**Bare crawler undercarriage, 8 t**

**Why**
- Our crews run drilling rigs and farm service machines that we build ourselves. Each now gets its own one-off base.
- We want one bare, hydraulically driven base on two steel tracks, for any of them. The machine on top brings pump, tank, control valves and hoses.

**Volume and cost**
- 60 a year.
- Works cost below €20,000, drives included.

**Load and travel**
- Carries 8,000 kg moving and 9,500 kg standing.
- 2.8 and 4.7 km/h on 82 L/min a track, 300 bar at most.
- Climbs a 50% grade loaded, turns on the spot, and holds on that grade with the pump stopped.
- Average ground pressure up to 65 kPa with the moving load.

**Size and mass**
- At most 3.5 m long, 2.1 m wide and 0.7 m high, for our trailers.
- 150 mm of ground clearance between the tracks.
- Bare mass 1,830 kg, the allowance in our machines' weight budgets.
- Can be craned without the machine.

**Fits to**
- Machines are welded or clamped on. They need plain, level seats without holes, and 1.0 m clear between the tracks where they sit.
- Our hoses end in G1/2 (working lines) and G1/4 (drain and speed pilot), ISO 1179-1.

**Use**
- Daily work in mud, water and loose stone, which pack into the tracks.
- Crews tighten the tracks in the field with hand tools. The adjustment takes up 1.5% of track wear before the track must be shortened.

**Who makes it**
- Our steel fabrication and machine shop, with outside foundry and forge.
- The lathe swings 300 mm, and the press brake cannot fold deep channels.

**Design reasoning**

## What the ground asks of the tracks

I allow 2,040 kg for the base. With 8,000 kg on it, the weight is 10,040 × 9.81 = 98.5 kN.

- **Grade.** 50% asks 98.5 × 0.447 = 44 kN, and about 9 kN for rolling at 10%: 53 kN in all.
- **Turning on the spot.** With 0.7 friction, a 2.53 m wheelbase and 1.5 m between track centres, each track needs 0.7 × 98.5 × 2.53 / (4 × 1.5) = 29 kN, plus 5 kN for rolling. These 34 kN size the drive.
- **Standing.** 9,500 kg is 93.2 kN, or 46.6 kN on each of two crossbeams.

Two tracks 350 mm wide on that wheelbase give 1.77 m², hence 56 kPa.

## Choices that set the layout

| Choice | Taken | Weighed | Why it loses |
|---|---|---|---|
| Track | 350 mm shoe, 2.53 m wheelbase | 450 mm, 2.0 m | Much the same 55 kPa, but the shoe overhangs its links by 167 mm instead of 117: 43% more bending from a stone under its edge |
| Sprocket | 21 teeth, pin circle radius 229 mm | 19 teeth | Link rails come in to 153 mm and hit the drive's flange, 160 mm in radius |
| | | 25 teeth | Pull falls to 34 kN, with nothing in hand for turning |
| Side frame | Two L-shaped halves, welded | One folded channel | Too deep for the brake |
| Upper chain run | Fixed skids | Sealed roller | Adds shaft, bushes and seals; the cost aim decides |
| Tensioning | Grease cylinder on a spring | Screw alone | Cannot give when stones pack under the chain |

The chain pitch of 135 mm spans two sprocket gaps. With an odd tooth count the bushes take the other gaps on the next turn, so all teeth wear alike.

## Pull, speed and the drive

I buy a two-speed piston motor of 51/30 cm³ with a 1:45 planetary gearbox and spring brake. It is rated at 5,850 N m, with 9,200 at 300 bar. The peak pull is 9,200 / 0.229 = 40 kN a track, against 34 kN needed. At 82 L/min and 8% leakage the speeds are 2.8 and 4.7 km/h.

Nine M14 screws hold the sprocket. At 220 N m each clamps about 79 kN, so friction at 0.15 carries 106 kN. The torque asks 9,200 / 0.143 = 64 kN.

The hub bolts to a plate 64 mm inboard of the track's middle. A strip rolled round that plate stiffens it and guards the motor's flange.

## Keeping the chain tight but not rigid

In reverse the idler takes twice the chain pull: 51 kN at rated torque, 80 kN at peak. The spring has 492 N/mm. Fitted at 585 mm from 696 free, it gives 55 kN, so the idler stands still at rated torque. In a loaded turn on the spot the reversing track puts 2 × 34 = 68 kN on its idler and pushes it back by 27 mm. After 60 mm of recoil it gives 84 kN, and a shoulder on the tie rod stops it.

A 63 mm piston puts the grease at 175 to 270 bar. The cylinder is designed for 400 bar in a shock; its wall at the seal groove then sees about 194 MPa. The tapped hole for the grease valve concentrates the stress more, and has still to be worked out. The piston moves the idler 60 mm forward, which takes up 120 mm of a 6,480 mm chain, or 1.85%.

The spring's axis lies 10 mm above the axles. Level with them, the coil would foul the third roller by about 1 mm.

## Frame and crossbeams

The beams are 240 × 130 × 6 tube. The middle moment is 46.6 × 1.5 / 4 = 17.5 kN m, which on 186 cm³ gives 94 MPa, and locally about 280 at the edge of the drain hole. Their undersides stand 187 mm above ground. Ribs inside the side frames lead the beams' end moments into both walls.

Six rollers a side stand 345 mm apart. That is not a whole number of pitches, so the joints do not cross them in step. The collars at each roller's ends lie in slotted seats that carry the load; the bolts only keep the roller in.

## What the main pieces are made of

| Pieces | Material | Process and what it asks |
|---|---|---|
| Walls, ribs, plates, skids | S355 | Laser, with the walls also folded; no tooling to pay off over 60 bases |
| Crossbeams, rails, wear bars | S355 | Sawn stock |
| Shroud, chain guides, covers | S235 | Laser, then rolled or folded where needed |
| Sprocket, idler | 42CrMo4 | Sand cast with draft; too large for the lathe, so milled, then induction-hardened |
| Links, shoes | 23MnB4 | Forged with 6° draft; thousands a year pay for dies |
| Pins / chain bushes | 42CrMo4 / 16MnCr5 | Turned, hardened, ground |
| Roller shells, shafts, collars | 42CrMo4 | Turned |
| Wheel bushes | Phosphor bronze | Turned, grooved for oil |
| Grease cylinder, piston | C45 | Turned; piston hard-chromed |
| Recoil spring | Spring steel | Hot-coiled, peened and preset |

Drives, valve blocks, seals, lifting points and fasteners are bought.

## Oil lines

The base ends at the drives' ports: two G1/2 in each valve block, two G1/4 in each motor cover. There are no electrics, and nothing runs inside the beams, so they can be welded on.

## Building and servicing it

1. Weld rails, seats and nut strips into each wall while the halves are apart, then join them over the ribs.
2. Weld each drive bracket, stress relieve it and machine its seat and bore. Weld it on in a jig that holds it by the bore.
3. Join the side frames with beams and gussets; paint.
4. Preload the springs in a caged press. Fit spring packs from below and idlers from the front.
5. Fit rollers, drives and sprockets. Close each chain with its marked master pin.

In service a grease gun reaches the valve through a covered hatch in the outer wall. Shoes unbolt singly.

## Check against the brief

| Target | Verdict |
|---|---|
| 8,000 kg moving, 9,500 standing | To be tested: beams 94 MPa, but the fork round the idler is estimated at 300 MPa when the loaded base steers while resting only on idlers and sprockets. Fatigue there, and at the beams' drain holes and end welds, must be calculated before release |
| 2.8 and 4.7 km/h | To be tested: 2.78 and 4.73 if leakage is 8%, which is assumed; the drive's maker has to confirm it |
| 50% grade | Met at 300 bar: 80 kN for 53 |
| Turning on the spot | To be tested: 40 kN a track for 34 on level ground, but the reversing track's idler gives way by 27 mm and slackens its chain |
| Holding on the grade | To be tested: each brake must hold 5.0 kN m at the sprocket |
| 65 kPa | Met: 56 average |
| 3.5 × 2.1 × 0.7 m | Met: 3.17 with the idlers fully forward, 1.85, 0.59 |
| Clearance 150 mm | Met: 187 |
| 1.0 m between tracks | Met at the beams: 1.15 m; it narrows to 0.78 m between the motors |
| 1,830 kg | Missed: about 2,040 estimated, of which chains and shoes are 860. Can the buyer's weight budgets take 210 kg more? If not, lighter chains and shoes have to be worked out; the model doesn't have them |
| Craning | Met only with a spreader wider than the tracks, as the slings must pass outside the shoes; four 2 t points |
| Plain seats, ports | Met as drawn: both beam tops without holes, 317 mm above ground; G1/2 and G1/4 to ISO 1179-1 |
| Tightening by hand, 1.5% wear | Met: grease gun; 1.85% |
| Mud, water and stone | Not met yet: the motors still lack guards against stones. To be tested: seals and skid wear |
| €20,000 | Not costed; laser-cut plate and skids serve it, but drives, castings and forgings have to be priced before release |

Weak spots:

- A 20 kN sideways knock from a kerb is estimated at 500 MPa locally in the fork's corners, above yield: missed. It needs a test before release. Before that the doubler round the fork must be thickened until the corners stay below yield, as a bent fork can throw the chain and leave that side without a brake; how much has to be worked out, as it adds mass and the chain must still clear it at full recoil. The model below doesn't have the stronger fork yet, and can't be released without it.
- The spring wire sees 740 MPa at full recoil, and about 1,040 with the curvature factor. It is hot-coiled, peened and preset, as plain spring wire would take a set. How many recoils it survives isn't shown; the spring's maker must work that out before release.
- The motors stand out 195 mm beyond their shrouds, where stones can strike them. Each needs a guard, which isn't in the model yet.
- Crews must stop pumping when the track is taut. With the piston at its forward stop and no relief valve, more grease drives the cylinder back into the spring, and after about 21 mm the piston's taper reaches the seal and opens it, at about 210 bar and close to whoever is pumping. So the grease valve has a relief valve between nipple and check valve. It opens at 150 bar, below the 175 at which the spring starts to give; there it ends the pumping, yet stays shut in a recoil. It doesn't keep a chain from being overtightened, as 150 bar already puts 47 kN on the idler.

design.py (build123d, millimetres) builds the pieces and their assembly, and ends with product, the parts list, where each made piece names the folder of its shop programs. Its other words: bodies: what moves as one, the first standing still; joins: how the copies of a body hold; joints: a tree, each at 0 in the pose drawn; stops: copies that meet at the end of a range; loops: pins that close a linkage; couples: gears, screws, belts and cables; followers: pushed along until they touch; rolls: how it runs on the floor; springs: their two ends; order: each copy with the way it comes from, and how far; show: about six seconds of the product at work; along: threaded on before the wire is fixed; carries: the load of its use; yearly: how many are made in a year; spec: the ratings, loads, sizes and flows of such a product; drives: what moves each axis; tools: tool points with their payload. Part 1 of 3:

FILE: design.py
"""Steel crawler undercarriage for 8 t. The idlers lead, toward -x; the left track lies at -y."""
import functools
import math

from build123d import *


# ---- Track chain. A link's origin is midway between its joints: x toward its bush, z toward its shoe.
PITCH, LINKS = 135, 48
BACK_BEND, WRAP = 8, 40  # degrees that a joint bends: back over a stone, and round a wheel
PIN_D, PIN_LENGTH = 22, 120
BUSH_D, BUSH_BORE, BUSH_LENGTH = 36, 22.5, 80.8
CHAIN_PRESS, MASTER_PRESS, MASTER_MARK = 0.07, 0.04, (6, 3)
SHOE_FACE, RAIL_FACE = 36, 44  # from the line of the pins
LINK_INNER, LINK_PARTING, LINK_WEB, LINK_OUTER = 23, 40, 52, 58  # from the middle of the chain
LINK_GAP = 0.75  # each half stands back so far from the parting
EYE_R, BOSS_R, LINK_MIDDLE, RAIL_LAP, RAIL_DEPTH, LINK_CRANK = 28, 26, 33, 6, 15, 7
LINK_STOCK, FORGE_DRAFT = 3, 6
WINDOW_W, WINDOW_H, WINDOW_R, NUT_SEAT = 20, 36, 3, 20
SEAL_D, SEAL_DEPTH, SEAL_LENGTH, SEAL_GRIP = 35, 4, 5.3, 0.4
THRUST_RING = (22.3, 26.4, 4.2)  # leaves a joint 0.15 of float each way
SEAL_FLOOR = LINK_PARTING + LINK_GAP + SEAL_DEPTH
SEAL_Y = (BUSH_LENGTH / 2 + SEAL_FLOOR) / 2
SHOE_BOLTS = [(-18, 43), (18, 38)]  # along and across, mirrored on the other link
SHOE_BOLT_D, SHOE_BOLT_LENGTH, SHOE_BOLT_HOLE = 12, 39, 12.5
TRACK_NUT_W, TRACK_NUT_H = 19, 12
SHOE_W, SHOE_T, GROUSER_H = 350, 8, 23
GROUSER_X, GROUSER_TIP, GROUSER_BASE = 48, 9, 21
SHOE_TAIL, SHOE_LIP, LIP_RISE = 66, 70, 11
PAD_HOLE_D, PAD_HOLE_Y = 21, 113
MUD_HOLE = (36, 24)
NOTCH_W, NOTCH_DEPTH = 24, 6

# ---- Wheels and their places
GAUGE, TEETH = 1500, 21  # the bushes take every second gap, so the teeth hunt
PITCH_R = PITCH / 2 / math.sin(2 * math.pi / TEETH)
PIN_Z = GROUSER_H + SHOE_T + SHOE_FACE
AXLE_Z = PIN_Z + PITCH_R
CHAIN_SLACK = 1.1
WHEEL_BASE = ((LINKS - TEETH / 2) * PITCH - CHAIN_SLACK) / 2
SPROCKET_X, IDLER_X = WHEEL_BASE / 2, -WHEEL_BASE / 2
SIDES = {"left": -1, "right": 1}
SEATED_AT = {"left": 167, "right": 163}  # the last link's bush on the sprocket, degrees from the top

# ---- Side frames
FRAME_NOSE, FRAME_END, FRAME_BOTTOM, FRAME_TOP = -1355, 980, 120, 412
FRAME_HALF, WALL, BEND_R, NOSE_CLIP = 105, 10, 12, 24
INSIDE = FRAME_HALF - WALL
NOTCH_HALF, NOTCH_END, NOTCH_R = 55, -1018, 45  # the round corners lead the idler's side thrust into the fork's root
MOUTH_HALF, MOUTH_END = 66, -1312  # lets the chain by when the idler is right back
SIGHT_SLOT, SIGHT_AT = (120, 42), (-1257, 281)
COVER, COVER_T, COVER_R, COVER_AT = (240, 200), 4, 16, (-571, 276)
COVER_SCREW, COVER_SCREWS = (8, 14), [(-97, 78), (97, -78)]
HATCH, HATCH_R = (170, 120), 20
DOUBLER_X, DOUBLER_HALF, DOUBLER_T, DOUBLER_R = (-1320, -992), 82, 12, 6
BULKHEAD_T, BULKHEAD_BOTTOM, BULKHEAD_CLIP = 25, 230, 16
RIB_T, RIB_X, RIB_BOTTOM = 12, (556, 748), 190
DEEP_RIB_X, DEEP_RIB_BOTTOM, STOP_RIB_T, RIB_HOLE = -976, 130, 20, 55  # behind the front crossbeam
RAIL, RAIL_X, RAIL_PLAY = 20, (FRAME_NOSE + 2, DEEP_RIB_X), 1
ROLLER_SEAT, ROLLER_SEAT_T, SLOT_PLAY, SLOT_FLARE = (90, 50, 35), 8, 0.5, (9, 16)  # width, above and below the axle
SKID_X, SKID_LENGTH, SKID_T, SKID_Y, SKID_DIP, SKID_RAMP = -45, 214, 25, 30, 6, (45, 12)
SKID_H = AXLE_Z + PITCH_R - SKID_DIP - RAIL_FACE - FRAME_TOP - 0.5
END_T, END_Z, END_OUT, END_IN = 30, (116, 418), 120, 160
END_NOTCH_Z, END_NOTCH_Y, END_ARCH = (190, 388), 112, (140, 20)
DRIVE_PLATE_T, DRIVE_PLATE_Y, DRIVE_PLATE_R, DRIVE_PLATE_ROOT = 20, 64, 164, 102
SPOT_FACE_R, SPOT_FACE = 153, 5  # the plate is so much thicker round the seat of the drive
DRIVE_PLATE_REACH = SPROCKET_X - FRAME_END - END_T
SHROUD_T, SHROUD_W = 10, END_IN - DRIVE_PLATE_Y
GUIDE_X, GUIDE_LENGTH, GUIDE_TOP, GUIDE_T = -1210, 230, 178, 10
GUIDE_KNEE, GUIDE_ANGLE, GUIDE_LEG, GUIDE_R = 118, 30, 46, 10
GUIDE_CLIP, WEAR_BAR = (25, 20), 20  # the clip clears the shoes when the idler is right back
WEAR_BAR_LENGTH = GUIDE_LENGTH - 2 * GUIDE_CLIP[0]
GUIDE_BOLT, GUIDE_BOLTS, GUIDE_BOLT_Z = (12, 35), (-76, 0, 76), 152
GUIDE_LEG_AT = Pos(0, 0, -BEND_R) * Rot(GUIDE_ANGLE, 0, 0) * Pos(0, 0, BEND_R)
NUT_STRIP = (190, 30, 15)
BEAM_W, BEAM_H, BEAM_WALL, BEAM_R, BEAM_Z = 240, 130, 6, 18, 252  # 95 MPa with 9.5 t on the middles of both
BEAM_X, BEAM_LENGTH = (-1001, 676), GAUGE - 2 * FRAME_HALF
STOP_RIB_X = BEAM_X[0] + BEAM_W / 2 - STOP_RIB_T
VENT_D = 8  # vents and drains a beam
GUSSET, GUSSET_T, GUSSET_Z, GUSSET_TOE = 150, 12, 246, 8
RING_X, RING_Z, RING_WIRE, RING_W, RING_H, RING_STAND = (-1026, 866), 318, 22, 86, 117, 14
SADDLE_W, SADDLE_H = 44, 92
NAME_PAD, NAME_PLATE, NAME_PLATE_AT = (220, 140, 10, 12), (170, 100, 1, 2), (625, 262)  # length, height, thickness and corner

# ---- Rollers and idlers share their bushes and face seals
ROLLER_X = [-898 + 345 * k for k in range(6)]
TREAD_R, FLANGE_R, WAIST_R = 52, 62, 46
ROLLER_Z = PIN_Z + RAIL_FACE + TREAD_R + 0.1
ROLLER_HALF, ROLLER_HUB_HALF, TREAD_HALF, WAIST_HALF = 74, 62, 61, 16
OIL_ROOM_D, OIL_ROOM_HALF, IDLER_ROOM_D, OIL_GROOVE = 52, 15, 64, (5, 1.2)
JOURNAL_D, RUNNING_PLAY, END_PLAY = 35, 0.15, 0.3  # a bush's bore closes by 0.07 as it is pressed in
STUB_D, STUB_PLAY, STUB_PRESS = 30, 0.04, 0.06
HUB_BORE, BEARING_PRESS, BEARING_LENGTH, BEARING_HEAD_D = 42, 0.08, 30, 50
FACE_SEAL_D, FACE_SEAL_BORE, FACE_SEAL_H, SEAL_GAP = 70, 52, 12, 2
TORIC_D, TORIC_SQUEEZED, TORIC_DEPTH = 6, 5, 6.5
HOUSING_RAMP, RING_RAMP, RAMP_START, SEAL_LIP = 10, 15, 3.5, 0.5
RECESS = FACE_SEAL_H - SEAL_GAP / 2
COLLAR_D, COLLAR_Y, COLLAR_BOSS_D, COLLAR_FLATS = 84, ROLLER_HUB_HALF + SEAL_GAP, 56, 50
SHIM_T = 1
ROLLER_END, COLLAR_STEP = INSIDE - SHIM_T, INSIDE - ROLLER_SEAT_T - 1.5
ROLLER_BOLT, ROLLER_TAP_DEPTH, ROLLER_DRILL_DEPTH = (16, 35), 27, 33
PLUG_D, PLUG_PITCH, PLUG_LENGTH, PLUG_TAP_DEPTH = 12, 1.5, 10, 14  # DIN 906
IDLER_R = PITCH_R * math.cos(2 * math.pi / TEETH) - RAIL_FACE - 0.15
IDLER_HALF, IDLER_FLANGE_R, IDLER_FLANGE_HALF, IDLER_RIM_R = 50, 190, 20, 148
IDLER_WINDOWS, IDLER_WINDOW_D, IDLER_WINDOW_R, IDLER_WINDOW_AT = 3, 50, 106, 30
IDLER_WEB_HALF, IDLER_HUB_R, IDLER_HUB_HALF, IDLER_SLOPE = 11, 50, 56, 6
BLOCK_HALF, BLOCK_NOSE, BLOCK_BACK, BLOCK_PAD, BLOCK_WAIST = 45, 55, 195, 45, 26
BLOCK_Y = IDLER_HUB_HALF + SEAL_GAP
BLOCK_T = INSIDE - RAIL_PLAY - BLOCK_Y
IDLER_SHAFT_END = BLOCK_Y + BLOCK_T - 0.5
COTTER, COTTER_WALL, COTTER_Y = (10, 80), 2, 82  # ISO 8752
STUB_RING, STUB_GROOVE_D, STUB_GROOVE_W, STUB_GROOVE_Y = (25, 2.5), 26, 3.3, 73  # squeezed 20%
OIL_WAY_D = 5

# ---- Tensioner, along x behind the idler: yoke, push bar, piston, cylinder, spring, bulkhead
YOKE_T, YOKE_SCREWS, YOKE_SCREW, YOKE_TAP, YOKE_COUNTERBORE = 30, (76, 27), (12, 35), (22, 28), (20, 13)
PUSH_BAR_D, PUSH_BAR_PILOT, SOCKET, PUSH_BAR_PLAY, PISTON_PIN, PISTON_PIN_AT = 50, (20, 10), (30, 42), 0.5, (10, 60), 20
SEAT_D, SEAT_T, SEAT_SPIGOT_D, SEAT_SPIGOT_H, SEAT_PILOT_D, SEAT_PILOT_H = 160, 15, 98, 25, 60, 15
# 492 N/mm: 55 kN of preload, 84 kN at the end of the recoil. In reverse the idler takes twice the chain's pull: 51 kN at rated torque, 80 at stall
SPRING_WIRE, SPRING_D, SPRING_COILS, SPRING_FITTED, SPRING_FREE = 34, 170, 11, 585, 696
SPRING_LIFT = 10  # above the axles, so that the spring clears the rollers
SPRING_Z = AXLE_Z + SPRING_LIFT
TAKE_UP, SLACKEN = 60, 35  # the adjuster's stroke of 95: forward for 1.9% of wear, after which a link comes out; back to pin the chain
RECOIL = TAKE_UP  # lets the chain ride over packed teeth; and should the relief valve stick, the spring can take all the grease that is pumped against a new chain
ROD_D, ROD_NECK_D, ROD_THREAD_D, ROD_TAIL, ROD_NOSE, ROD_RELIEF = 40, 30, 24, 28, 40, (19.6, 6)
ROD_PLAY, ROD_HOLE, ROD_HOLE_AT = 0.5, 12, 90
PISTON_D, PISTON_PLAY, PISTON_NOSE, PISTON_HEAD = 63, 0.06, (57, 16), 40  # the head stays outside the cylinder
CYLINDER_D, CYLINDER_BORE, CYLINDER_FLOOR, CYLINDER_DEPTH, CYLINDER_RECESS = 90, PISTON_D + 0.4, 70, 170, SEAT_PILOT_H + 1
WIPER_GROOVE, SEAL_GROOVE, GUIDE_GROOVES = (71, 3, 5), (73, 27, 11), [(66, 12, 10), (66, 43, 10)]  # diameter, from the mouth, width; the first two to ISO 6195 and ISO 5597
WIPER_MOUTH, BACK_UP_T, LIP_GRIP, GUIDE_RING_PLAY = 67, 1.5, 0.4, 0.3
VALVE_AT, VALVE_FLAT, VALVE_FLAT_W, VALVE_THREAD = CYLINDER_FLOOR + 10, 42, 32, (12, 1.5)
VALVE_WASHER = (12.2, 18, 1.5)  # DIN 7603
VALVE_SHANK = VALVE_FLAT - CYLINDER_BORE / 2 + VALVE_WASHER[2]
PISTON_LENGTH, CYLINDER_LENGTH = PISTON_HEAD + CYLINDER_DEPTH, CYLINDER_FLOOR + CYLINDER_DEPTH
YOKE_X = IDLER_X + BLOCK_BACK
PISTON_X = STOP_RIB_X + STOP_RIB_T + TAKE_UP
PUSH_BAR_LENGTH = PISTON_X - YOKE_X - YOKE_T
CYLINDER_X = PISTON_X + PISTON_LENGTH + SLACKEN + CYLINDER_FLOOR
SPRING_X = CYLINDER_X + SEAT_T
BULKHEAD_X = SPRING_X + SPRING_FITTED + SEAT_T

# ---- Sprocket and travel drive. Their z is the axle, pointing outboard from the middle of the track.
TIP_R, SEAT_PLAY, FLANK_ANGLE, CAST_DRAFT, CAST_STOCK, ROOT_R = 245, 0.5, 32, 2, 3, 2
WEB_HALF, WEB_R, RIM_HALF, RIM_R, TAPER_R, TIP_HALF = 10, 174, 19, 192, 222, 14
DRUM_SPIGOT_D, SPROCKET_PCD, SPROCKET_SCREWS, HUB_SCREWS, DRIVE_SCREW = 250, 286, 9, 12, (14, 40)
HUB_SPIGOT_D, HUB_PCD, HUB_FLANGE_R, HUB_FLANGE_T, HUB_BACK = 210, 270, 150, 22, -95
DRUM_R, DRUM_END, DRUM_FLANGE_R, DRUM_FLANGE_T, DRUM_STEP = 118, 130, 160, 24, 50
LID_R, LID_Z, LID_T, LID_PLUG_R, LID_PLUG_AT, SNAP_BORE_R = 103, 114, 9, 74, 72, 92
MAIN_BEARING, MAIN_BEARING_Z = (140, 190, 32), (-42, -8)  # 32928
DRUM_SEAL = (206, 234, 9)
MODULE, RING_TEETH, ADDENDUM, BACKLASH = 2.5, 79, 0.8, 0.3
SUN_TEETH, PLANETS, STAGE_Z, STAGE_W, POST_D = (11, 17), (3, 4), (92, 44), (17, 31), (26, 34)  # fast, slow
PLANET_TEETH = [(RING_TEETH - sun) // 2 for sun in SUN_TEETH]
ORBIT_R = [MODULE * (sun + planet) / 2 for sun, planet in zip(SUN_TEETH, PLANET_TEETH)]
CARRIER_T, NEEDLE_D, DRIVE_PLAY = 11, 4, 0.05
CARRIER_RATIO = -RING_TEETH / SUN_TEETH[1]
MOTOR_RATIO = CARRIER_RATIO + (CARRIER_RATIO - 1) * RING_TEETH / SUN_TEETH[0]
MOTOR_W, MOTOR_CORNER, MOTOR_SHOULDER, MOTOR_JOINT, MOTOR_END = 144, 18, -186, -211, -355  # a square body, with a screw down each corner
MOTOR_FLANGE_R, MOTOR_FLANGE_T, MOTOR_COLLAR, MOTOR_NECK_R, SCALLOP_R = HUB_SPIGOT_D / 2 - 3, 30, (94, -150), 76, 12
MOTOR_SLOPE = (55, 39)  # the cover falls away between its two columns: along the axle, and across
SHAFT_D, PISTONS, MOTOR_PISTON, PISTON_PCD, SWASH_ANGLE, SWASH_Z = 25, 9, (18, 60), 68, 18, -120
BARREL_R, BARREL_Z, BRAKE_R, BRAKE_Z, DISC_T, BRAKE_PISTON_T = 47, (-205, -139), 62, -142, 2.5, 30
BRAKE_SPRING, BRAKE_SPRINGS, BRAKE_POCKET, LUG, PIVOT_D, PIVOT_Y, SPLINE_TEETH = (11, 57.5), 8, 12, (3, 10), 14, 39, 38
FLANGE_SCREW, FLANGE_SCREW_AT = (10, 45), [(91, 22.5 + 45 * k) for k in range(8)]
COLUMN_X = MOTOR_W / 2 - MOTOR_CORNER
MOTOR_SCREW, MOTOR_SCREW_SEAT, MOTOR_TAP = (12, 150), MOTOR_END + 12, (20, 22)
MOTOR_SCREW_AT = [(a * COLUMN_X, b * COLUMN_X) for a in (-1, 1) for b in (-1, 1)]
RATING_PLATE, GAUGE_PLUG, GAUGE_PLUG_Y, DRAIN_PLUG_Z = (70, 62, 1, 2), (14, 6), 19, MOTOR_SCREW_SEAT + 10
VALVE_PAD, VALVE_BLOCK, VALVE_Z = 6, (52, 100, 100), -305
VALVE_FACE = -MOTOR_W / 2 - VALVE_PAD
VALVE_FRONT = VALVE_FACE - VALVE_BLOCK[0]
SPOOL_CAP, SPOOL_Z, SHUTTLE_AT = (36, 7), VALVE_Z + 8, (-116, -264)
VALVE_SCREW, VALVE_TAP, VALVE_SCREWS = (10, 70), (20, 25), [(y, VALVE_Z + z) for y in (-36, 36) for z in (-28, 28)]

# ---- Oil ports to ISO 1179-1, as thread, pitch and depth. The base is sold bare: the carried machine's hoses screw into them.
WORKING_PORT, PILOT_PORT = (20.96, 1.814, 14), (13.16, 1.337, 12)  # G1/2 and G1/4
PORT_Y, GALLERY_D, PILOT_PORT_Y, PILOT_WAY_D = PISTON_PCD / 2, 14, 61, 6
WORKING_PORT_Y = 31  # leaves a flat of 30 across for the fitting's seal
PILOT_SEAT, PILOT_SEAT_D = MOTOR_END + MOTOR_SLOPE[0], 28  # takes a fitting of 19 across flats in its socket

# ---- Standard fasteners: across flats or head diameter, and height
HEX_HEAD = {10: (16, 6.4), 12: (18, 7.5), 16: (24, 10)}
CAP_HEAD = {8: (13, 6), 10: (16, 8), 12: (18, 10), 14: (21, 12)}  # head diameter and key
NUT = {24: (36, 21.5)}
WASHER = {12: (13, 24, 2.5), 16: (17, 30, 3), 24: (25, 44, 4)}
CLEARANCE = {8: 9, 10: 11, 12: 13.5, 14: 15.5, 16: 17.5}
COARSE = {8: 1.25, 10: 1.5, 12: 1.75, 14: 2, 16: 2, 24: 3}
LOW = (Align.CENTER, Align.CENTER, Align.MIN)
HIGH = (Align.CENTER, Align.CENTER, Align.MAX)


def polar(r, angle):
    return r * math.cos(math.radians(angle)), r * math.sin(math.radians(angle))


def turned(points):
    """A solid of revolution about z from (radius, z) corners."""
    with BuildPart() as body:
        with BuildSketch(Plane.XZ):
            Polygon(*points, align=None)
        revolve(axis=Axis.Z)
    return body.part


def both_ends(half):
    """Completes the upper half of a section that is symmetric about z = 0."""
    return half + [(r, -z) for r, z in reversed(half)]


def tapped(d, thread, depth, pitch=None):
    """A blind tapped hole down from z = 0."""
    core = (d - (pitch or COARSE[d])) / 2
    return turned([(0, 0), (d / 2, 0), (d / 2, -thread), (core, -thread), (core, -depth), (0, -depth - core / math.tan(math.radians(70)))])


# ================================================================ Track chain
def link_half(way):
    """The side view of half a link: an eye at one joint, and the middle that both halves share."""
    eye, rail, shoe = way * PITCH / 2, -RAIL_FACE - LINK_STOCK, SHOE_FACE + LINK_STOCK
    upper, lower = polar(EYE_R, 72), polar(EYE_R, -38)
    with BuildSketch() as half:
        with BuildLine():
            Polyline((eye + way * upper[0], upper[1]), (way * LINK_MIDDLE, shoe), (-way * LINK_MIDDLE, shoe), (-way * LINK_MIDDLE, rail),
                     (eye + way * RAIL_LAP, rail), (eye + way * lower[0], lower[1]))
            ThreePointArc((eye + way * lower[0], lower[1]), (eye + way * EYE_R, 0), (eye + way * upper[0], upper[1]))
        make_face()
        fillet([v for v in half.vertices() if abs(v.Y) > SHOE_FACE], 5)
    return half.sketch


@functools.cache
def link_forging():
    """The offset link as it leaves the dies, which close along y. It lies on the -y side of the chain."""
    narrow, wide = Plane.XZ.offset(LINK_PARTING - LINK_GAP), Plane.XZ.offset(LINK_PARTING + LINK_GAP)
    with BuildPart() as link:
        with BuildSketch(narrow):
            add(link_half(1))
        extrude(amount=LINK_PARTING - LINK_GAP - LINK_INNER, dir=(0, 1, 0), taper=FORGE_DRAFT)
        with BuildSketch(narrow):
            add(link_half(1))
            add(link_half(-1), mode=Mode.INTERSECT)
        extrude(amount=2 * LINK_GAP, dir=(0, -1, 0))
        with BuildSketch(wide):
            add(link_half(-1))
        extrude(amount=LINK_OUTER - LINK_PARTING - LINK_GAP, dir=(0, -1, 0), taper=FORGE_DRAFT)
        # The web stands back between the rail, the shoe's seat and the pin's boss
        with BuildSketch(Plane.YZ):
            ledge, flank = RAIL_DEPTH - RAIL_FACE, LINK_OUTER - LINK_WEB
            Polygon((-LINK_OUTER, ledge), (-LINK_WEB, ledge + flank), (-LINK_WEB, NUT_SEAT - flank - 1), (-LINK_OUTER, NUT_SEAT - 1), align=None)
        extrude(amount=PITCH, both=True, mode=Mode.SUBTRACT)
        with BuildSketch(Plane.XZ.offset(LINK_WEB)):
            with Locations((-PITCH / 2, 0)):
                Circle(BOSS_R)
        extrude(amount=LINK_OUTER - LINK_WEB, dir=(0, -1, 0), taper=45)
        # The crank from the wide end to the narrow one
        with BuildSketch():
            Polygon((LINK_CRANK, -LINK_INNER), (-LINK_MIDDLE, -LINK_INNER - LINK_CRANK), (-LINK_MIDDLE, -LINK_INNER), align=None)
            Polygon((-LINK_CRANK, -LINK_OUTER), (LINK_MIDDLE, -LINK_OUTER), (LINK_MIDDLE, -LINK_OUTER + LINK_CRANK), align=None)
        extrude(amount=PITCH, both=True, mode=Mode.SUBTRACT)
    return link.part


@functools.cache
def make_link_left():
    with BuildPart() as link:
        add(link_forging())
        with Locations((0, 0, -RAIL_FACE)):
            Box(2 * PITCH, PITCH, RAIL_FACE + SHOE_FACE, align=LOW, mode=Mode.INTERSECT)
        with BuildSketch(Plane.XZ):
            with Locations((PITCH / 2, 0)):
                Circle(BUSH_D / 2)
            with Locations((-PITCH / 2, 0)):
                Circle(PIN_D / 2)
            with Locations(*[(x, NUT_SEAT - WINDOW_H / 2) for x, _ in SHOE_BOLTS]):
                RectangleRounded(WINDOW_W, WINDOW_H, WINDOW_R)
        extrude(amount=LINK_OUTER, mode=Mode.SUBTRACT)
        with BuildSketch(Plane.XZ.offset(LINK_PARTING + LINK_GAP)):
            with Locations((-PITCH / 2, 0)):
                Circle(SEAL_D / 2)
        extrude(amount=SEAL_DEPTH, mode=Mode.SUBTRACT)
        with Locations(*[(x, -y, NUT_SEAT - 1) for x, y in SHOE_BOLTS]):
            Cylinder(SHOE_BOLT_HOLE / 2, SHOE_FACE, align=LOW, mode=Mode.SUBTRACT)
    return link.part


def make_link_right():
    with BuildPart() as link:
        add(mirror(make_link_left(), Plane.XZ, mode=Mode.PRIVATE))
    return link.part


@functools.cache
def shoe_forging():
    # Two grousers, a flat tail and a raised lip that laps the next shoe. Forged, for want of a rolling mill
    top, lean = SHOE_T + GROUSER_H, math.tan(math.radians(FORGE_DRAFT))
    tip, base = GROUSER_TIP / 2, GROUSER_BASE / 2
    with BuildPart() as shoe:
        with BuildSketch(Plane.XZ) as section:
            Polygon((-SHOE_TAIL, 0), (GROUSER_X, 0), (GROUSER_X + LIP_RISE, LIP_RISE), (SHOE_LIP, LIP_RISE), (SHOE_LIP - SHOE_T * lean, LIP_RISE + SHOE_T),
                    (GROUSER_X + (tip + base) / 2, LIP_RISE + SHOE_T), (GROUSER_X + tip, top), (GROUSER_X - tip, top), (GROUSER_X - base, SHOE_T),
                    (base - GROUSER_X, SHOE_T), (tip - GROUSER_X, top), (-tip - GROUSER_X, top), (-base - GROUSER_X, SHOE_T), (SHOE_T * lean - SHOE_TAIL, SHOE_T), align=None)
            fillet([v for v in section.vertices() if v.Y > 0 and not (v.Y == LIP_RISE and v.X == SHOE_LIP)], 3)
        extrude(amount=SHOE_W / 2, both=True)
        with BuildSketch(Plane.YZ):
            Trapezoid(SHOE_W, 2 * top, 90 - FORGE_DRAFT, align=(Align.CENTER, Align.MIN))
        extrude(amount=PITCH, both=True, mode=Mode.INTERSECT)
        # The holes for a rubber pad, the mud hole and the notches for the links are punched hot
        with BuildSketch():
            with GridLocations(0, 2 * PAD_HOLE_Y, 1, 2):
                Circle(PAD_HOLE_D / 2)
            SlotOverall(*MUD_HOLE)
            with Locations(*[(-SHOE_TAIL - NOTCH_DEPTH, way * SHOE_BOLTS[0][1]) for way in (1, -1)]):
                RectangleRounded(4 * NOTCH_DEPTH, NOTCH_W, 5)
        extrude(amount=SHOE_T + 1, taper=-FORGE_DRAFT, mode=Mode.SUBTRACT)
    return shoe.part


def make_shoe():
    with BuildPart() as shoe:
        add(shoe_forging())
        with BuildSketch():
            with Locations(*[(x, way * y) for x, y in SHOE_BOLTS for way in (1, -1)]):
                Circle(SHOE_BOLT_HOLE / 2)
        extrude(amount=SHOE_T, mode=Mode.SUBTRACT)
    return shoe.part


def chain_pin(press):
    with BuildPart() as pin:
        Cylinder((PIN_D + press) / 2, PIN_LENGTH)
        chamfer(pin.edges().filter_by(GeomType.CIRCLE), 1.5)
    return pin.part


def make_track_pin():
    return chain_pin(CHAIN_PRESS)


def make_master_pin():
    """Closes the chain. It is a lighter fit, for a hand press, and the hole in each end marks it and centres the drift."""
    r, depth = MASTER_MARK[0] / 2, MASTER_MARK[1]
    with BuildPart() as pin:
        add(chain_pin(MASTER_PRESS))
        with Locations(Pos(0, 0, PIN_LENGTH / 2), Pos(0, 0, -PIN_LENGTH / 2) * Rot(180, 0, 0)):
            add(turned([(0, 0), (r, 0), (r, -depth), (0, -depth - r / math.tan(math.radians(70)))]), mode=Mode.SUBTRACT)
    return pin.part


def make_track_bush():
    with BuildPart() as bush:
        Cylinder((BUSH_D + CHAIN_PRESS) / 2, BUSH_LENGTH)
        chamfer(bush.edges().filter_by(GeomType.CIRCLE), 0.7)
        Hole(BUSH_BORE / 2)
    return bush.part


def make_track_seal():
    """Drawn at its free size. Its back lies on the floor of the counterbore; its lip, squeezed 18%, runs on the end of the next link's bush and keeps the grease in."""
    bore, outside, half = THRUST_RING[1] / 2, (SEAL_D + SEAL_GRIP) / 2, SEAL_LENGTH / 2
    return turned([(bore, half), (outside, half), (outside, 1), (bore + 2.6, 0), (bore + 3.4, -half), (bore + 1.6, -half), (bore + 0.8, 0.5), (bore, 1)])


def make_thrust_ring():
    """Lies inside the seal. It takes the side thrust between bush and outer link, so that neither seal of a joint is crushed or lifted."""
    return ring(*THRUST_RING)


def make_track_bolt():
    with BuildPart() as bolt:
        with BuildSketch():
            RegularPolygon(TRACK_NUT_W / 2, 6, major_radius=False)
        extrude(amount=9)
        add(turned([(0, 0), (12, 0), (12, 5), (7, 9), (0, 9)]), mode=Mode.INTERSECT)
        Cylinder(SHOE_BOLT_D / 2, SHOE_BOLT_LENGTH, align=HIGH)
    return bolt.part


def make_track_nut():
    """Square, so that the window keeps it from turning; its chamfers clear the window's corners."""
    with BuildPart() as nut:
        Box(TRACK_NUT_W, TRACK_NUT_W - 1, TRACK_NUT_H, align=HIGH)
        chamfer(nut.edges().filter_by(Axis.Y).group_by(Axis.Z)[-1], WINDOW_R - 0.5)
        Hole(SHOE_BOLT_D / 2)
    return nut.part


# ================================================================ Welded frame
def wall_cutouts(hatch):
    """What is cut out of a wall's upright, in the frame's x and z."""
    with BuildSketch() as cuts:
        with Locations(SIGHT_AT):
            SlotOverall(*SIGHT_SLOT)
        with Locations(*[(x, ROLLER_Z) for x in ROLLER_X]):
            Circle(CLEARANCE[ROLLER_BOLT[0]] / 2)
        with Locations(*[(GUIDE_X + x, GUIDE_BOLT_Z) for x in GUIDE_BOLTS]):
            Circle(CLEARANCE[GUIDE_BOLT[0]] / 2)
        Polygon((FRAME_NOSE, FRAME_BOTTOM), (FRAME_NOSE + NOSE_CLIP, FRAME_BOTTOM), (FRAME_NOSE, FRAME_BOTTOM + NOSE_CLIP), align=None)
        if hatch:
            with Locations(COVER_AT):
                RectangleRounded(*HATCH, HATCH_R)
    return cuts.sketch


def cover_threads():
    """x and z of the tapped holes for the access cover."""
    return [(COVER_AT[0] + x, COVER_AT[1] + z) for x, z in COVER_SCREWS]


def notch_mouth():
    flare = MOUTH_HALF - NOTCH_HALF
    with BuildSketch() as mouth:
        Polygon(*reversed(both_ends([(FRAME_NOSE, MOUTH_HALF), (MOUTH_END, MOUTH_HALF), (MOUTH_END + flare, NOTCH_HALF)])), align=None)
    return mouth.sketch


def idler_notch():
    """The opening in the frame's top, in x and y."""
    with BuildSketch() as notch:
        with Locations((FRAME_NOSE, 0)):
            RectangleRounded(2 * (NOTCH_END - FRAME_NOSE), 2 * NOTCH_HALF, NOTCH_R)
        add(notch_mouth())
    return notch.sketch


def frame_wall(hatch):
    # Half of a side frame, on the -y side. The channel is too deep for the brake, so two halves meet in a seam under the chain
    with BuildPart() as wall:
        with BuildSketch(Plane.YZ.offset(FRAME_NOSE)) as section:
            Polygon((-FRAME_HALF, FRAME_BOTTOM), (-INSIDE, FRAME_BOTTOM), (-INSIDE, FRAME_TOP - WALL), (0, FRAME_TOP - WALL), (0, FRAME_TOP), (-FRAME_HALF, FRAME_TOP), align=None)
            fillet(section.vertices().sort_by_distance((-INSIDE, FRAME_TOP - WALL))[0], BEND_R)
            fillet(section.vertices().sort_by_distance((-FRAME_HALF, FRAME_TOP))[0], BEND_R + WALL)
        extrude(amount=FRAME_END - FRAME_NOSE)
        with BuildSketch(Plane.XZ.offset(INSIDE)):
            add(wall_cutouts(hatch))
            if hatch:
                with Locations(*cover_threads()):
                    Circle(COVER_SCREW[0] / 2)
        extrude(amount=WALL, dir=(0, -1, 0), mode=Mode.SUBTRACT)
        with BuildSketch(Plane.XY.offset(FRAME_TOP - WALL)):
            add(idler_notch())
        extrude(amount=WALL, mode=Mode.SUBTRACT)
    return wall.part


def make_outer_wall_left():
    return frame_wall(hatch=True)


def make_inner_wall_right():
    return frame_wall(hatch=False)


def make_outer_wall_right():
    with BuildPart() as wall:
        add(mirror(make_outer_wall_left(), Plane.XZ, mode=Mode.PRIVATE))
    return wall.part


def make_inner_wall_left():
    with BuildPart() as wall:
        add(mirror(make_inner_wall_right(), Plane.XZ, mode=Mode.PRIVATE))
    return wall.part


def make_nose_doubler():
    """Stiffens the fork round the idler. Its notch lies flush with the walls'."""
    front, back = DOUBLER_X
    with BuildPart() as doubler:
        with BuildSketch():
            with Locations((front, 0)):
                RectangleRounded(back - front, 2 * DOUBLER_HALF, DOUBLER_R, align=(Align.MIN, Align.CENTER))
            add(idler_notch(), mode=Mode.SUBTRACT)
        extrude(amount=DOUBLER_T)
    return doubler.part


def make_guide_rail():
    """Its face toward the slide block looks up; the slope at its nose leads yoke and blocks in."""
    length, half = RAIL_X[1] - RAIL_X[0], RAIL / 2
    with BuildPart() as rail:
        with BuildSketch(Plane.XZ):
            Polygon((0, -half), (length, -half), (length, half), (RAIL, half), align=None)
        extrude(amount=half, both=True)
    return rail.part


def cross_plate(thickness, bottom, hole=0):
    """A plate across the inside of a side frame; the origin is on the tensioner's axis."""
    with BuildPart() as plate:
        with BuildSketch() as outline:
            with Locations((0, bottom - SPRING_Z)):
                Rectangle(2 * INSIDE, FRAME_TOP - WALL - bottom, align=(Align.CENTER, Align.MIN))
            chamfer(outline.vertices().group_by(Axis.Y)[-1], BULKHEAD_CLIP)
            if hole:
                Circle(hole / 2, mode=Mode.SUBTRACT)
        extrude(amount=thickness)
    return plate.part


def make_bulkhead():
    """Takes the spring's thrust, 84 kN at the end of the recoil. Its hole centres the rear seat and lets the tie rod's nuts through."""
    return cross_plate(BULKHEAD_T, BULKHEAD_BOTTOM, SEAT_PILOT_D + 1)


def make_frame_rib():
    """Leads the rear crossbeam's moment into both walls."""
    return cross_plate(RIB_T, RIB_BOTTOM)


def make_deep_rib():
    """Does the same behind the middle of the front crossbeam, ahead of the first roller, where it can reach below the beam."""
    return cross_plate(RIB_T, DEEP_RIB_BOTTOM, RIB_HOLE)


def make_stop_rib():
    """Backs the front crossbeam's rear web. The push bar passes it; the piston does not, and is still in its seals when it meets the rib."""
    return cross_plate(STOP_RIB_T, BULKHEAD_BOTTOM, RIB_HOLE)


def roller_slot(play):
    """Open downward from a roller's axle. Its crown touches the collar's boss, and its sides lie along the flats."""
    with BuildSketch() as slot:
        with Locations((0, -play / 2)):
            Circle((COLLAR_BOSS_D + play) / 2)
            Rectangle(COLLAR_BOSS_D, ROLLER_Z - FRAME_BOTTOM - play / 2, align=(Align.CENTER, Align.MAX))
        Rectangle(COLLAR_FLATS + play, 2 * ROLLER_Z, mode=Mode.INTERSECT)
    return slot.sketch


def make_roller_seat():
    """Welded inside a wall, from a plug in the bolt's hole. It carries the roller's load and keeps its shaft from turning; the bolt only keeps the roller in."""
    (width, above, below), (flare, rise), half = ROLLER_SEAT, SLOT_FLARE, (COLLAR_FLATS + SLOT_PLAY) / 2
    with BuildPart() as seat:
        with BuildSketch() as outline:
            with Locations((0, -below)):
                Rectangle(width, above + below, align=(Align.CENTER, Align.MIN))
            fillet(outline.vertices().group_by(Axis.Y)[-1], width / 3)
            add(roller_slot(SLOT_PLAY), mode=Mode.SUBTRACT)
            Polygon((-half - flare, -below), (half + flare, -below), (half, rise - below), (-half, rise - below), align=None, mode=Mode.SUBTRACT)
        extrude(amount=ROLLER_SEAT_T)
    return seat.part


def make_roller_shim():
    """Pushed up the seat's slot beside the shaft. Cut 0.5, 1 and 1.5 thick, and picked to fill what the welded frame leaves."""
    with BuildPart() as shim:
        with BuildSketch():
            add(roller_slot(0))
            Circle(CLEARANCE[ROLLER_BOLT[0]] / 2, mode=Mode.SUBTRACT)
        extrude(amount=SHIM_T)
    return shim.part


def make_nut_strip():
    """Welded inside a wall, it takes the chain guide's bolts."""
    with BuildPart() as strip:
        Box(*NUT_STRIP, align=HIGH)
        with Locations(*[(x, 0, 0) for x in GUIDE_BOLTS]):
            Hole(GUIDE_BOLT[0] / 2)
    return strip.part


def make_skid():
    """One under each rail of the upper run."""
    with BuildPart() as skid:
        with BuildSketch() as outline:
            half, (run, drop) = SKID_LENGTH / 2, SKID_RAMP
            Polygon((-half, 0), (half, 0), (half, SKID_H - drop), (half - run, SKID_H), (run - half, SKID_H), (-half, SKID_H - drop), align=None)
            fillet(outline.vertices().group_by(Axis.Y)[-1], 100)
        extrude(amount=SKID_T)
    return skid.part


def make_end_plate():
    """Its x points outboard, its y up. The notch between its ears lets the carried machine's hoses by."""
    (low, high), (under, over), (arch_w, arch_h) = END_Z, END_NOTCH_Z, END_ARCH
    with BuildPart() as plate:
        with BuildSketch() as outline:
            Polygon((-END_IN, low), (END_OUT, low), (END_OUT, high), (-END_IN, high), (-END_IN, over), (-END_NOTCH_Y, over), (-END_NOTCH_Y, under), (-END_IN, under), align=None)
            with Locations((0, low)):
                Rectangle(arch_w, 2 * arch_h, mode=Mode.SUBTRACT)
            fillet(outline.vertices(), 9)
        extrude(amount=END_T / 2, both=True)
    return plate.part


def shroud_slope():
    """The angle at which the drive plate's edges rise from the end plate to its round end."""
    reach = math.hypot(DRIVE_PLATE_REACH, DRIVE_PLATE_ROOT)
    return math.degrees(math.asin(DRIVE_PLATE_R / reach) - math.atan2(DRIVE_PLATE_ROOT, DRIVE_PLATE_REACH))


def make_drive_plate():
    """Seat and bore are cut in one clamping, after shroud and end plate are welded on."""
    x, y = polar(DRIVE_PLATE_R, 90 + shroud_slope())
    with BuildPart() as plate:
        with BuildSketch():
            with BuildLine():
                Polyline((x, y), (-DRIVE_PLATE_REACH, DRIVE_PLATE_ROOT), (-DRIVE_PLATE_REACH, -DRIVE_PLATE_ROOT), (x, -y))
                ThreePointArc((x, -y), (DRIVE_PLATE_R, 0), (x, y))
            make_face()
            Circle(HUB_SPIGOT_D / 2, mode=Mode.SUBTRACT)
            with PolarLocations(HUB_PCD / 2, HUB_SCREWS, 180):
                Circle(CLEARANCE[DRIVE_SCREW[0]] / 2, mode=Mode.SUBTRACT)
        extrude(amount=DRIVE_PLATE_T + SPOT_FACE)
        with Locations((0, 0, DRIVE_PLATE_T)):
            Cylinder(SPOT_FACE_R, SPOT_FACE, align=LOW, mode=Mode.SUBTRACT)
        chamfer(plate.edges().filter_by(GeomType.CIRCLE).filter_by(lambda e: e.radius == HUB_SPIGOT_D / 2).sort_by(Axis.Z)[-1], 1)
    return plate.part


def shroud_leg():
    """The length of the shroud's straight ends, whose outer corners meet the end plate."""
    slope = math.radians(shroud_slope())
    return (DRIVE_PLATE_REACH - (DRIVE_PLATE_R + SHROUD_T) * math.sin(slope)) / math.cos(slope)


def make_shroud():
    """A strip rolled round the drive plate; it stiffens the plate and guards the motor."""
    slope, r = shroud_slope(), DRIVE_PLATE_R + SHROUD_T / 2
    x, y = polar(r, 90 + slope)
    back, down = polar(shroud_leg(), slope)
    with BuildPart() as shroud:
        with BuildSketch():
            with BuildLine():
                Line((x - back, y - down), (x, y))
                ThreePointArc((x, y), (r, 0), (x, -y))
                Line((x, -y), (x - back, down - y))
            trace(line_width=SHROUD_T)
        extrude(amount=SHROUD_W, dir=(0, 0, 1))
    return shroud.part


def make_front_crossbeam():
    """The carried machine is welded or clamped to its plain top; nothing runs inside it."""
    with BuildPart() as beam:
        with BuildSketch(Plane.XZ):
            RectangleRounded(BEAM_W, BEAM_H, BEAM_R)
            RectangleRounded(BEAM_W - 2 * BEAM_WALL, BEAM_H - 2 * BEAM_WALL, BEAM_R - BEAM_WALL, mode=Mode.SUBTRACT)
        extrude(amount=BEAM_LENGTH / 2, both=True)
        with Locations((0, 0, -BEAM_H / 2)):
            Cylinder(VENT_D / 2, BEAM_WALL, align=LOW, mode=Mode.SUBTRACT)
    return beam.part


def make_rear_crossbeam():
    return make_front_crossbeam()


def make_gusset():
    with BuildPart() as gusset:
        with BuildSketch():
            clip = 2 * GUSSET_TOE  # clears the beam's weld
            Polygon((clip, 0), (GUSSET, 0), (GUSSET, GUSSET_TOE), (GUSSET_TOE, GUSSET), (0, GUSSET), (0, clip), align=None)
        extrude(amount=GUSSET_T)
    return gusset.part


def make_access_cover():
    """Over the grease valve; its lower edge clears the second roller's bolt."""
    with BuildPart() as cover:
        with BuildSketch():
            RectangleRounded(*COVER, COVER_R)
            with Locations((ROLLER_X[1] - COVER_AT[0], ROLLER_Z - COVER_AT[1])):
                Circle(24, mode=Mode.SUBTRACT)
            with Locations(*COVER_SCREWS):
                Circle(CLEARANCE[COVER_SCREW[0]] / 2, mode=Mode.SUBTRACT)
        extrude(amount=COVER_T / 2, both=True)
    return cover.part


def guide_leg():
    """The chain guide below its bend."""
    half, (along, rise) = GUIDE_LENGTH / 2, GUIDE_CLIP
    with BuildSketch() as leg:
        Polygon((-half, 0), (-half, rise - GUIDE_LEG), (along - half, -GUIDE_LEG), (half - along, -GUIDE_LEG), (half, rise - GUIDE_LEG), (half, 0), align=None)
    return leg.sketch


def make_chain_guide():
    """Keeps the chain in line under the idler. z points away from the wall, y up; the origin is at the start of the bend."""
    with BuildPart() as guide:
        with BuildSketch() as upright:
            Rectangle(GUIDE_LENGTH, GUIDE_TOP - GUIDE_KNEE, align=(Align.CENTER, Align.MIN))
            fillet(upright.vertices().group_by(Axis.Y)[-1], GUIDE_R)
            with Locations(*[(x, GUIDE_BOLT_Z - GUIDE_KNEE) for x in GUIDE_BOLTS]):
                Circle(CLEARANCE[GUIDE_BOLT[0]] / 2, mode=Mode.SUBTRACT)
        extrude(amount=GUIDE_T)
        bend = Axis((0, 0, -BEND_R), (1, 0, 0))
        knee = guide.faces().sort_by(Axis.Y)[0]
        revolve(knee, bend, GUIDE_ANGLE)
        with BuildSketch(Plane(GUIDE_LEG_AT)):
            add(guide_leg())
        extrude(amount=GUIDE_T)
    return guide.part


def make_wear_bar():
    """Welded by its face at z = 0 along the tip of a chain guide, it stands 5 from the links' bosses; its sloped ends lead them in."""
    with BuildPart() as bar:
        with BuildSketch(Plane.XZ):
            Trapezoid(WEAR_BAR_LENGTH, WEAR_BAR, 45, align=(Align.CENTER, Align.MIN))
        extrude(amount=WEAR_BAR / 2, both=True)
    return bar.part


def rounded_plate(length, height, thickness, corner):
    with BuildPart() as plate:
        with BuildSketch():
            RectangleRounded(length, height, corner)
        extrude(amount=thickness)
    return plate.part


def make_name_pad():
    return rounded_plate(*NAME_PAD)


def make_name_plate():
    """Self-adhesive."""
    return rounded_plate(*NAME_PLATE)


def make_lifting_ring():
    """Hangs along -y from its straight bar, which lies along x."""
    with BuildPart() as ring:
        with BuildLine() as path:
            FilletPolyline((0, 0), (RING_W / 2, 0), (RING_W / 2, -RING_H), (0, -RING_H), radius=[15, 40])
        with BuildSketch(Plane.YZ):
            Circle(RING_WIRE / 2)
        sweep(path=path.wire())
        mirror(about=Plane.YZ)
    return ring.part


def make_ring_saddle():
    with BuildPart() as saddle:
        with BuildSketch(Plane.YZ) as section:
            with Locations((0, -RING_STAND)):
                Trapezoid(SADDLE_H, 12, 55, align=(Align.CENTER, Align.MIN))
                Rectangle(2 * RING_WIRE, RING_STAND, align=(Align.CENTER, Align.MIN))
            Circle(RING_WIRE)
            with Locations((0, -RING_STAND)):
                Rectangle(SADDLE_H, SADDLE_H, align=(Align.CENTER, Align.MAX), mode=Mode.SUBTRACT)
            Circle(RING_WIRE / 2 + 0.5, mode=Mode.SUBTRACT)
        extrude(amount=SADDLE_W / 2, both=True)
    return saddle.part


# ================================================================ Rollers and idlers
def ramp_radius(depth):
    return FACE_SEAL_D / 2 - (depth - RAMP_START) * math.tan(math.radians(HOUSING_RAMP))


def seal_housing():
    """The recess for half a duo-cone seal as (radius, depth), from the face: lead-in, the lip that keeps the toric in, and the ramp on which it rolls."""
    mouth, lip = FACE_SEAL_D / 2, FACE_SEAL_D / 2 - SEAL_LIP
    return [(lip + 1, 0), (lip, 1), (lip, RAMP_START - 2), (mouth, RAMP_START - 1), (mouth, RAMP_START), (ramp_radius(RECESS), RECESS)]


def hub_bore(half, room):
    """The upper half of a wheel's bore, from inside to the hub's face: oil room, seat of a bush, and recess of a face seal."""
    bore = HUB_BORE / 2
    return [(room / 2, OIL_ROOM_HALF), (bore, OIL_ROOM_HALF), (bore, half - RECESS - 1), (bore + 1, half - RECESS), *[(r, half - depth) for r, depth in reversed(seal_housing())]]


def make_roller_shell():
    # Turned from tube, where a larger lot would be forged in halves and friction-welded
    mouth = COLLAR_D / 2 + SEAL_GAP
    outside = [(mouth, ROLLER_HUB_HALF), (mouth, ROLLER_HALF), (FLANGE_R - 2, ROLLER_HALF), (FLANGE_R, ROLLER_HALF - 2), (FLANGE_R, TREAD_HALF + 4), (TREAD_R, TREAD_HALF), (TREAD_R, WAIST_HALF + 6), (WAIST_R, WAIST_HALF)]
    with BuildPart() as shell:
        add(turned(both_ends(hub_bore(ROLLER_HUB_HALF, OIL_ROOM_D) + outside)))
        with Locations(Plane.ZX):
            Cylinder(PLUG_D / 2, WAIST_R, align=LOW, mode=Mode.SUBTRACT)
    return shell.part


def shaft_section(hub_half, end, stub):
    """The upper half of a fixed shaft: a stub, and the journal whose shoulder places the collar or the block."""
    shoulder, journal = hub_half + SEAL_GAP + RECESS, (JOURNAL_D - RUNNING_PLAY) / 2
    return [(0, end), (stub / 2 - 1, end), (stub / 2, end - 1), (stub / 2, shoulder), (journal - 1, shoulder), (journal, shoulder - 1)]

def make_roller_shaft():
    with BuildPart() as shaft:
        add(turned(both_ends(shaft_section(ROLLER_HUB_HALF, ROLLER_END, STUB_D + STUB_PRESS))))
        with Locations(Pos(0, 0, ROLLER_END), Pos(0, 0, -ROLLER_END) * Rot(180, 0, 0)):
            add(tapped(ROLLER_BOLT[0], ROLLER_TAP_DEPTH, ROLLER_DRILL_DEPTH), mode=Mode.SUBTRACT)
    return shaft.part


def make_roller_collar():
    """Pressed on the shaft's stub, with its flats in line with the other collar's. It carries the standing half of the face seal and takes the bush's thrust;
    its boss lies in the roller's seat. z counts from the roller's middle."""
    floor, back, bore, rim, boss = COLLAR_Y + RECESS, ROLLER_END - 0.5, STUB_D / 2, COLLAR_D / 2, COLLAR_BOSS_D / 2
    with BuildPart() as collar:
        add(turned([(bore, floor + 0.5), (bore + 0.5, floor), *[(r, COLLAR_Y + depth) for r, depth in reversed(seal_housing())], (rim - 1, COLLAR_Y), (rim, COLLAR_Y + 1),
                    (rim, COLLAR_STEP - 1), (rim - 1, COLLAR_STEP), (boss, COLLAR_STEP), (boss, back - 1), (boss - 1, back), (bore, back)]))
        with Locations((0, 0, COLLAR_STEP)):
            with GridLocations(COLLAR_FLATS + boss, 0, 2, 1):
                Box(boss, COLLAR_D, back, align=LOW, mode=Mode.SUBTRACT)
    return collar.part


def make_wheel_bush():
    """Its head stands on z = 0 and reaches through the face seal to the collar or the block, so that a side thrust presses the bush home.
    Two grooves run along its bore and across its head: one takes oil from the wheel's room to the thrust face and the seal, the other lets the air back."""
    bore, outside, head, height = JOURNAL_D / 2, (HUB_BORE + BEARING_PRESS) / 2, BEARING_HEAD_D / 2, 2 * RECESS + SEAL_GAP - END_PLAY
    with BuildPart() as bush:
        add(turned([(bore, height), (head, height), (head, 0), (outside, 0), (outside, 0.7 - BEARING_LENGTH), (outside - 0.7, -BEARING_LENGTH),
                    (bore + 0.5, -BEARING_LENGTH), (bore, 0.5 - BEARING_LENGTH)]))
        with Locations((0, 0, height)):
            Box(JOURNAL_D + 2 * OIL_GROOVE[1], OIL_GROOVE[0], height + BEARING_LENGTH, align=HIGH, mode=Mode.SUBTRACT)
            Box(2 * BEARING_HEAD_D, *OIL_GROOVE, align=HIGH, mode=Mode.SUBTRACT)
    return bush.part


def toric_centre():
    """Radius, and distance from the seal's lapped face."""
    return ramp_radius(TORIC_DEPTH) - TORIC_SQUEEZED / 2 / math.cos(math.radians(HOUSING_RAMP)), TORIC_DEPTH + SEAL_GAP / 2


def make_seal_ring():
    """Half of a duo-cone seal. Its lapped face is z = 0; the toric presses on its ramp."""
    bore, rim, flange, back = FACE_SEAL_BORE / 2, FACE_SEAL_D / 2 - 1.5, 2, FACE_SEAL_H - 1.5
    (r, z), slope = toric_centre(), math.radians(RING_RAMP)
    ramp = [(r - TORIC_SQUEEZED / 2 / math.cos(slope) + (z - at) * math.tan(slope), at) for at in (flange, back)]
    return turned([(bore, 0), (rim, 0), (rim, flange), *ramp, (bore, back)])


def make_seal_toric():
    """Squeezed between the two ramps, it seals, drives the ring and presses it on its mate."""
    r, z = toric_centre()
    with BuildPart() as toric:
        with Locations((0, 0, z)):
            Torus(r, TORIC_D / 2)
    return toric.part


def idler_casting(stock=0):
    """The wheel without its bore, with stock on the treads and the hub's faces."""
    lean = 1 if stock else 0
    with BuildPart() as wheel:
        with BuildSketch(Plane.XZ) as section:
            half = [(0, IDLER_HUB_HALF + stock), (IDLER_HUB_R, IDLER_HUB_HALF + stock), (IDLER_HUB_R, IDLER_HUB_HALF), (IDLER_HUB_R + IDLER_SLOPE, IDLER_WEB_HALF),
                    (IDLER_RIM_R - IDLER_SLOPE, IDLER_WEB_HALF), (IDLER_RIM_R, IDLER_HALF), (IDLER_R + stock, IDLER_HALF), (IDLER_R + stock + lean, IDLER_FLANGE_HALF),
                    (IDLER_FLANGE_R - 1, IDLER_FLANGE_HALF)]
            half = list(dict.fromkeys(half))
            Polygon(*half, (IDLER_FLANGE_R, 0), *[(r, -z) for r, z in reversed(half)], align=None)
            fillet([v for v in section.vertices() if abs(v.Y) == IDLER_WEB_HALF], 12)
            fillet([v for v in section.vertices() if v.X == IDLER_RIM_R], 4)
            fillet([v for v in section.vertices() if round(abs(v.Y)) == IDLER_FLANGE_HALF and v.X < IDLER_FLANGE_R - 2], ROOT_R + stock)
        revolve(axis=Axis.Z)
        with BuildSketch():
            with PolarLocations(IDLER_WINDOW_R, IDLER_WINDOWS, IDLER_WINDOW_AT):
                Circle(IDLER_WINDOW_D / 2)
        extrude(amount=IDLER_WEB_HALF + 1, both=True, taper=-CAST_DRAFT, mode=Mode.SUBTRACT)
    return wheel.part


def make_idler_wheel():
    with BuildPart() as wheel:
        add(idler_casting())
        add(turned(both_ends(hub_bore(IDLER_HUB_HALF, IDLER_ROOM_D) + [(0, IDLER_HUB_HALF)])), mode=Mode.SUBTRACT)
    return wheel.part


def make_idler_shaft():
    """Filled with oil through its outboard end. The oil hole lies across the chain's pull, where the shaft bends least."""
    with BuildPart() as shaft:
        add(turned(both_ends(shaft_section(IDLER_HUB_HALF, IDLER_SHAFT_END, STUB_D - STUB_PLAY))))
        with BuildSketch(Plane.XZ):
            with Locations(*[(STUB_GROOVE_D / 2, way * STUB_GROOVE_Y) for way in (1, -1)]):
                Rectangle(STUB_D, STUB_GROOVE_W, align=(Align.MIN, Align.CENTER))  # O-rings keep the oil from passing along the stubs
        revolve(axis=Axis.Z, mode=Mode.SUBTRACT)
        with Locations((0, 0, IDLER_SHAFT_END)):
            add(tapped(PLUG_D, PLUG_TAP_DEPTH, IDLER_SHAFT_END + OIL_WAY_D, PLUG_PITCH), mode=Mode.SUBTRACT)
        with Locations(Plane.ZX):
            Cylinder(OIL_WAY_D / 2, JOURNAL_D, align=LOW, mode=Mode.SUBTRACT)
        with BuildSketch(Plane.XZ):
            with Locations(*[(STUB_D / 2, way * COTTER_Y) for way in (1, -1)]):
                Circle(COTTER[0] / 2)  # the cotters lie half in the stubs
        extrude(amount=STUB_D, both=True, mode=Mode.SUBTRACT)
    return shaft.part


def make_slide_block():
    """Runs between two rails. x points to the yoke, z away from the wheel."""
    with BuildPart() as block:
        with BuildSketch() as outline:
            slope = BLOCK_HALF - BLOCK_WAIST
            upper = [(-BLOCK_NOSE, BLOCK_HALF - 6), (12 - BLOCK_NOSE, BLOCK_HALF), (BLOCK_NOSE, BLOCK_HALF), (BLOCK_NOSE + slope, BLOCK_WAIST),
                     (BLOCK_BACK - BLOCK_PAD - slope, BLOCK_WAIST), (BLOCK_BACK - BLOCK_PAD, BLOCK_HALF), (BLOCK_BACK - 8, BLOCK_HALF), (BLOCK_BACK, BLOCK_HALF - 3)]
            Polygon(*reversed(both_ends(upper)), align=None)
            fillet([v for v in outline.vertices() if abs(v.Y) == BLOCK_WAIST], 20)
        extrude(amount=BLOCK_T)
        bore = STUB_D / 2
        add(turned([(0, 0), *seal_housing(), (bore + 1, RECESS), (bore, RECESS + 1), (bore, BLOCK_T), (0, BLOCK_T)]), mode=Mode.SUBTRACT)
        with Locations(Pos(bore, 0, COTTER_Y - BLOCK_Y) * Rot(90, 0, 0)):
            Cylinder(COTTER[0] / 2, 2 * BLOCK_HALF, mode=Mode.SUBTRACT)
        with Locations(*[Pos(BLOCK_BACK, way * YOKE_SCREWS[1], YOKE_SCREWS[0] - BLOCK_Y) * Rot(0, 90, 0) for way in (1, -1)]):
            add(tapped(YOKE_SCREW[0], *YOKE_TAP), mode=Mode.SUBTRACT)
    return block.part


# ================================================================ Tensioner
def make_yoke():
    """Its screws are sunk, so that it can come right up to the deep rib."""
    with BuildPart() as yoke:
        with BuildSketch():
            RectangleRounded(2 * (INSIDE - 2), 2 * (BLOCK_HALF - 2), 6)
            with Locations((0, SPRING_LIFT)):
                Circle(PUSH_BAR_PILOT[0] / 2, mode=Mode.SUBTRACT)
        extrude(amount=YOKE_T)
        with Locations((0, 0, YOKE_T)):
            with GridLocations(2 * YOKE_SCREWS[0], 2 * YOKE_SCREWS[1], 2, 2):
                CounterBoreHole(CLEARANCE[YOKE_SCREW[0]] / 2, YOKE_COUNTERBORE[0] / 2, YOKE_COUNTERBORE[1])
    return yoke.part


def make_push_bar():
    """Welded to the yoke at z = 0. Its tapered nose finds the ribs' holes and the piston's socket; its shoulder takes the thrust, and the pin none."""
    r, pilot, nose = PUSH_BAR_D / 2, (PUSH_BAR_PILOT[0] - PUSH_BAR_PLAY) / 2, (SOCKET[0] - PUSH_BAR_PLAY) / 2
    start, shoulder, end = -PUSH_BAR_PILOT[1], PUSH_BAR_LENGTH, PUSH_BAR_LENGTH + SOCKET[1] - 2
    with BuildPart() as bar:
        add(turned([(0, start), (pilot - 1, start), (pilot, start + 1), (pilot, 0), (r, 0), (r, shoulder - 5), (r - 2, shoulder), (nose, shoulder), (nose, end - 10), (nose - 6, end), (0, end)]))
        with Locations(Pos(0, 0, shoulder + PISTON_PIN_AT) * Rot(90, 0, 0)):
            Cylinder(CLEARANCE[PISTON_PIN[0]] / 2, PUSH_BAR_D, mode=Mode.SUBTRACT)
    return bar.part


def make_spring_seat():
    """Its spigot centres the spring; its pilot, below z = 0, lies in the cylinder or in the bulkhead."""
    top, foot, spigot, pilot, bore = SEAT_T + SEAT_SPIGOT_H, -SEAT_PILOT_H, SEAT_SPIGOT_D / 2, (SEAT_PILOT_D - ROD_PLAY) / 2, ROD_NECK_D / 2
    with BuildPart() as seat:
        add(turned([(bore + 1, foot), (pilot - 3, foot), (pilot, foot + 3), (pilot, 0), (SEAT_D / 2 - 1, 0), (SEAT_D / 2, 1), (SEAT_D / 2, SEAT_T), (spigot, SEAT_T), (spigot, top - 3),
                    (spigot - 3, top), (bore + 1, top), (bore, top - 1), (bore, foot + 1)]))
    return seat.part


def make_recoil_spring():
    """Hot-coiled, peened and preset; drawn as a plain sleeve at its fitted length."""
    with BuildPart() as spring:
        Cylinder(SPRING_D / 2, SPRING_FITTED, align=LOW)
        Hole(SPRING_D / 2 - SPRING_WIRE)
    return spring.part


def tie_rod_stations():
    """From the cylinder's closed end: the floor of its recess, the shoulder that clamps the front seat, the stop shoulder, and the washer."""
    seat, back = SEAT_T + SEAT_SPIGOT_H, BULKHEAD_X - CYLINDER_X
    return -CYLINDER_RECESS, seat, back - seat - RECOIL, back + SEAT_PILOT_H


def make_tie_rod():
    """Its nuts keep the spring's preload; its rear shoulder ends the recoil before the coils touch."""
    foot, clamp, stop, washer = tie_rod_stations()
    body, neck, thread, relief, gap = ROD_D / 2, (ROD_NECK_D - ROD_PLAY) / 2, ROD_THREAD_D / 2, ROD_RELIEF[0] / 2, ROD_RELIEF[1]
    with BuildPart() as rod:
        add(turned([(0, foot - ROD_TAIL), (thread - 2, foot - ROD_TAIL), (thread, foot - ROD_TAIL + 2), (thread, foot), (relief, foot), (relief, foot + gap), (neck - 1, foot + gap),
                    (neck, foot + gap + 1), (neck, clamp), (body, clamp), (body, stop), (neck, stop), (neck, washer - gap - 1), (neck - 1, washer - gap), (relief, washer - gap), (relief, washer),
                    (thread, washer), (thread, washer + ROD_NOSE - 2), (thread - 2, washer + ROD_NOSE), (0, washer + ROD_NOSE)]))
        with Locations(Pos(0, 0, ROD_HOLE_AT) * Rot(90, 0, 0)):
            Cylinder(ROD_HOLE / 2, 2 * ROD_D, mode=Mode.SUBTRACT)  # for the bar that tightens it in the cylinder
    return rod.part
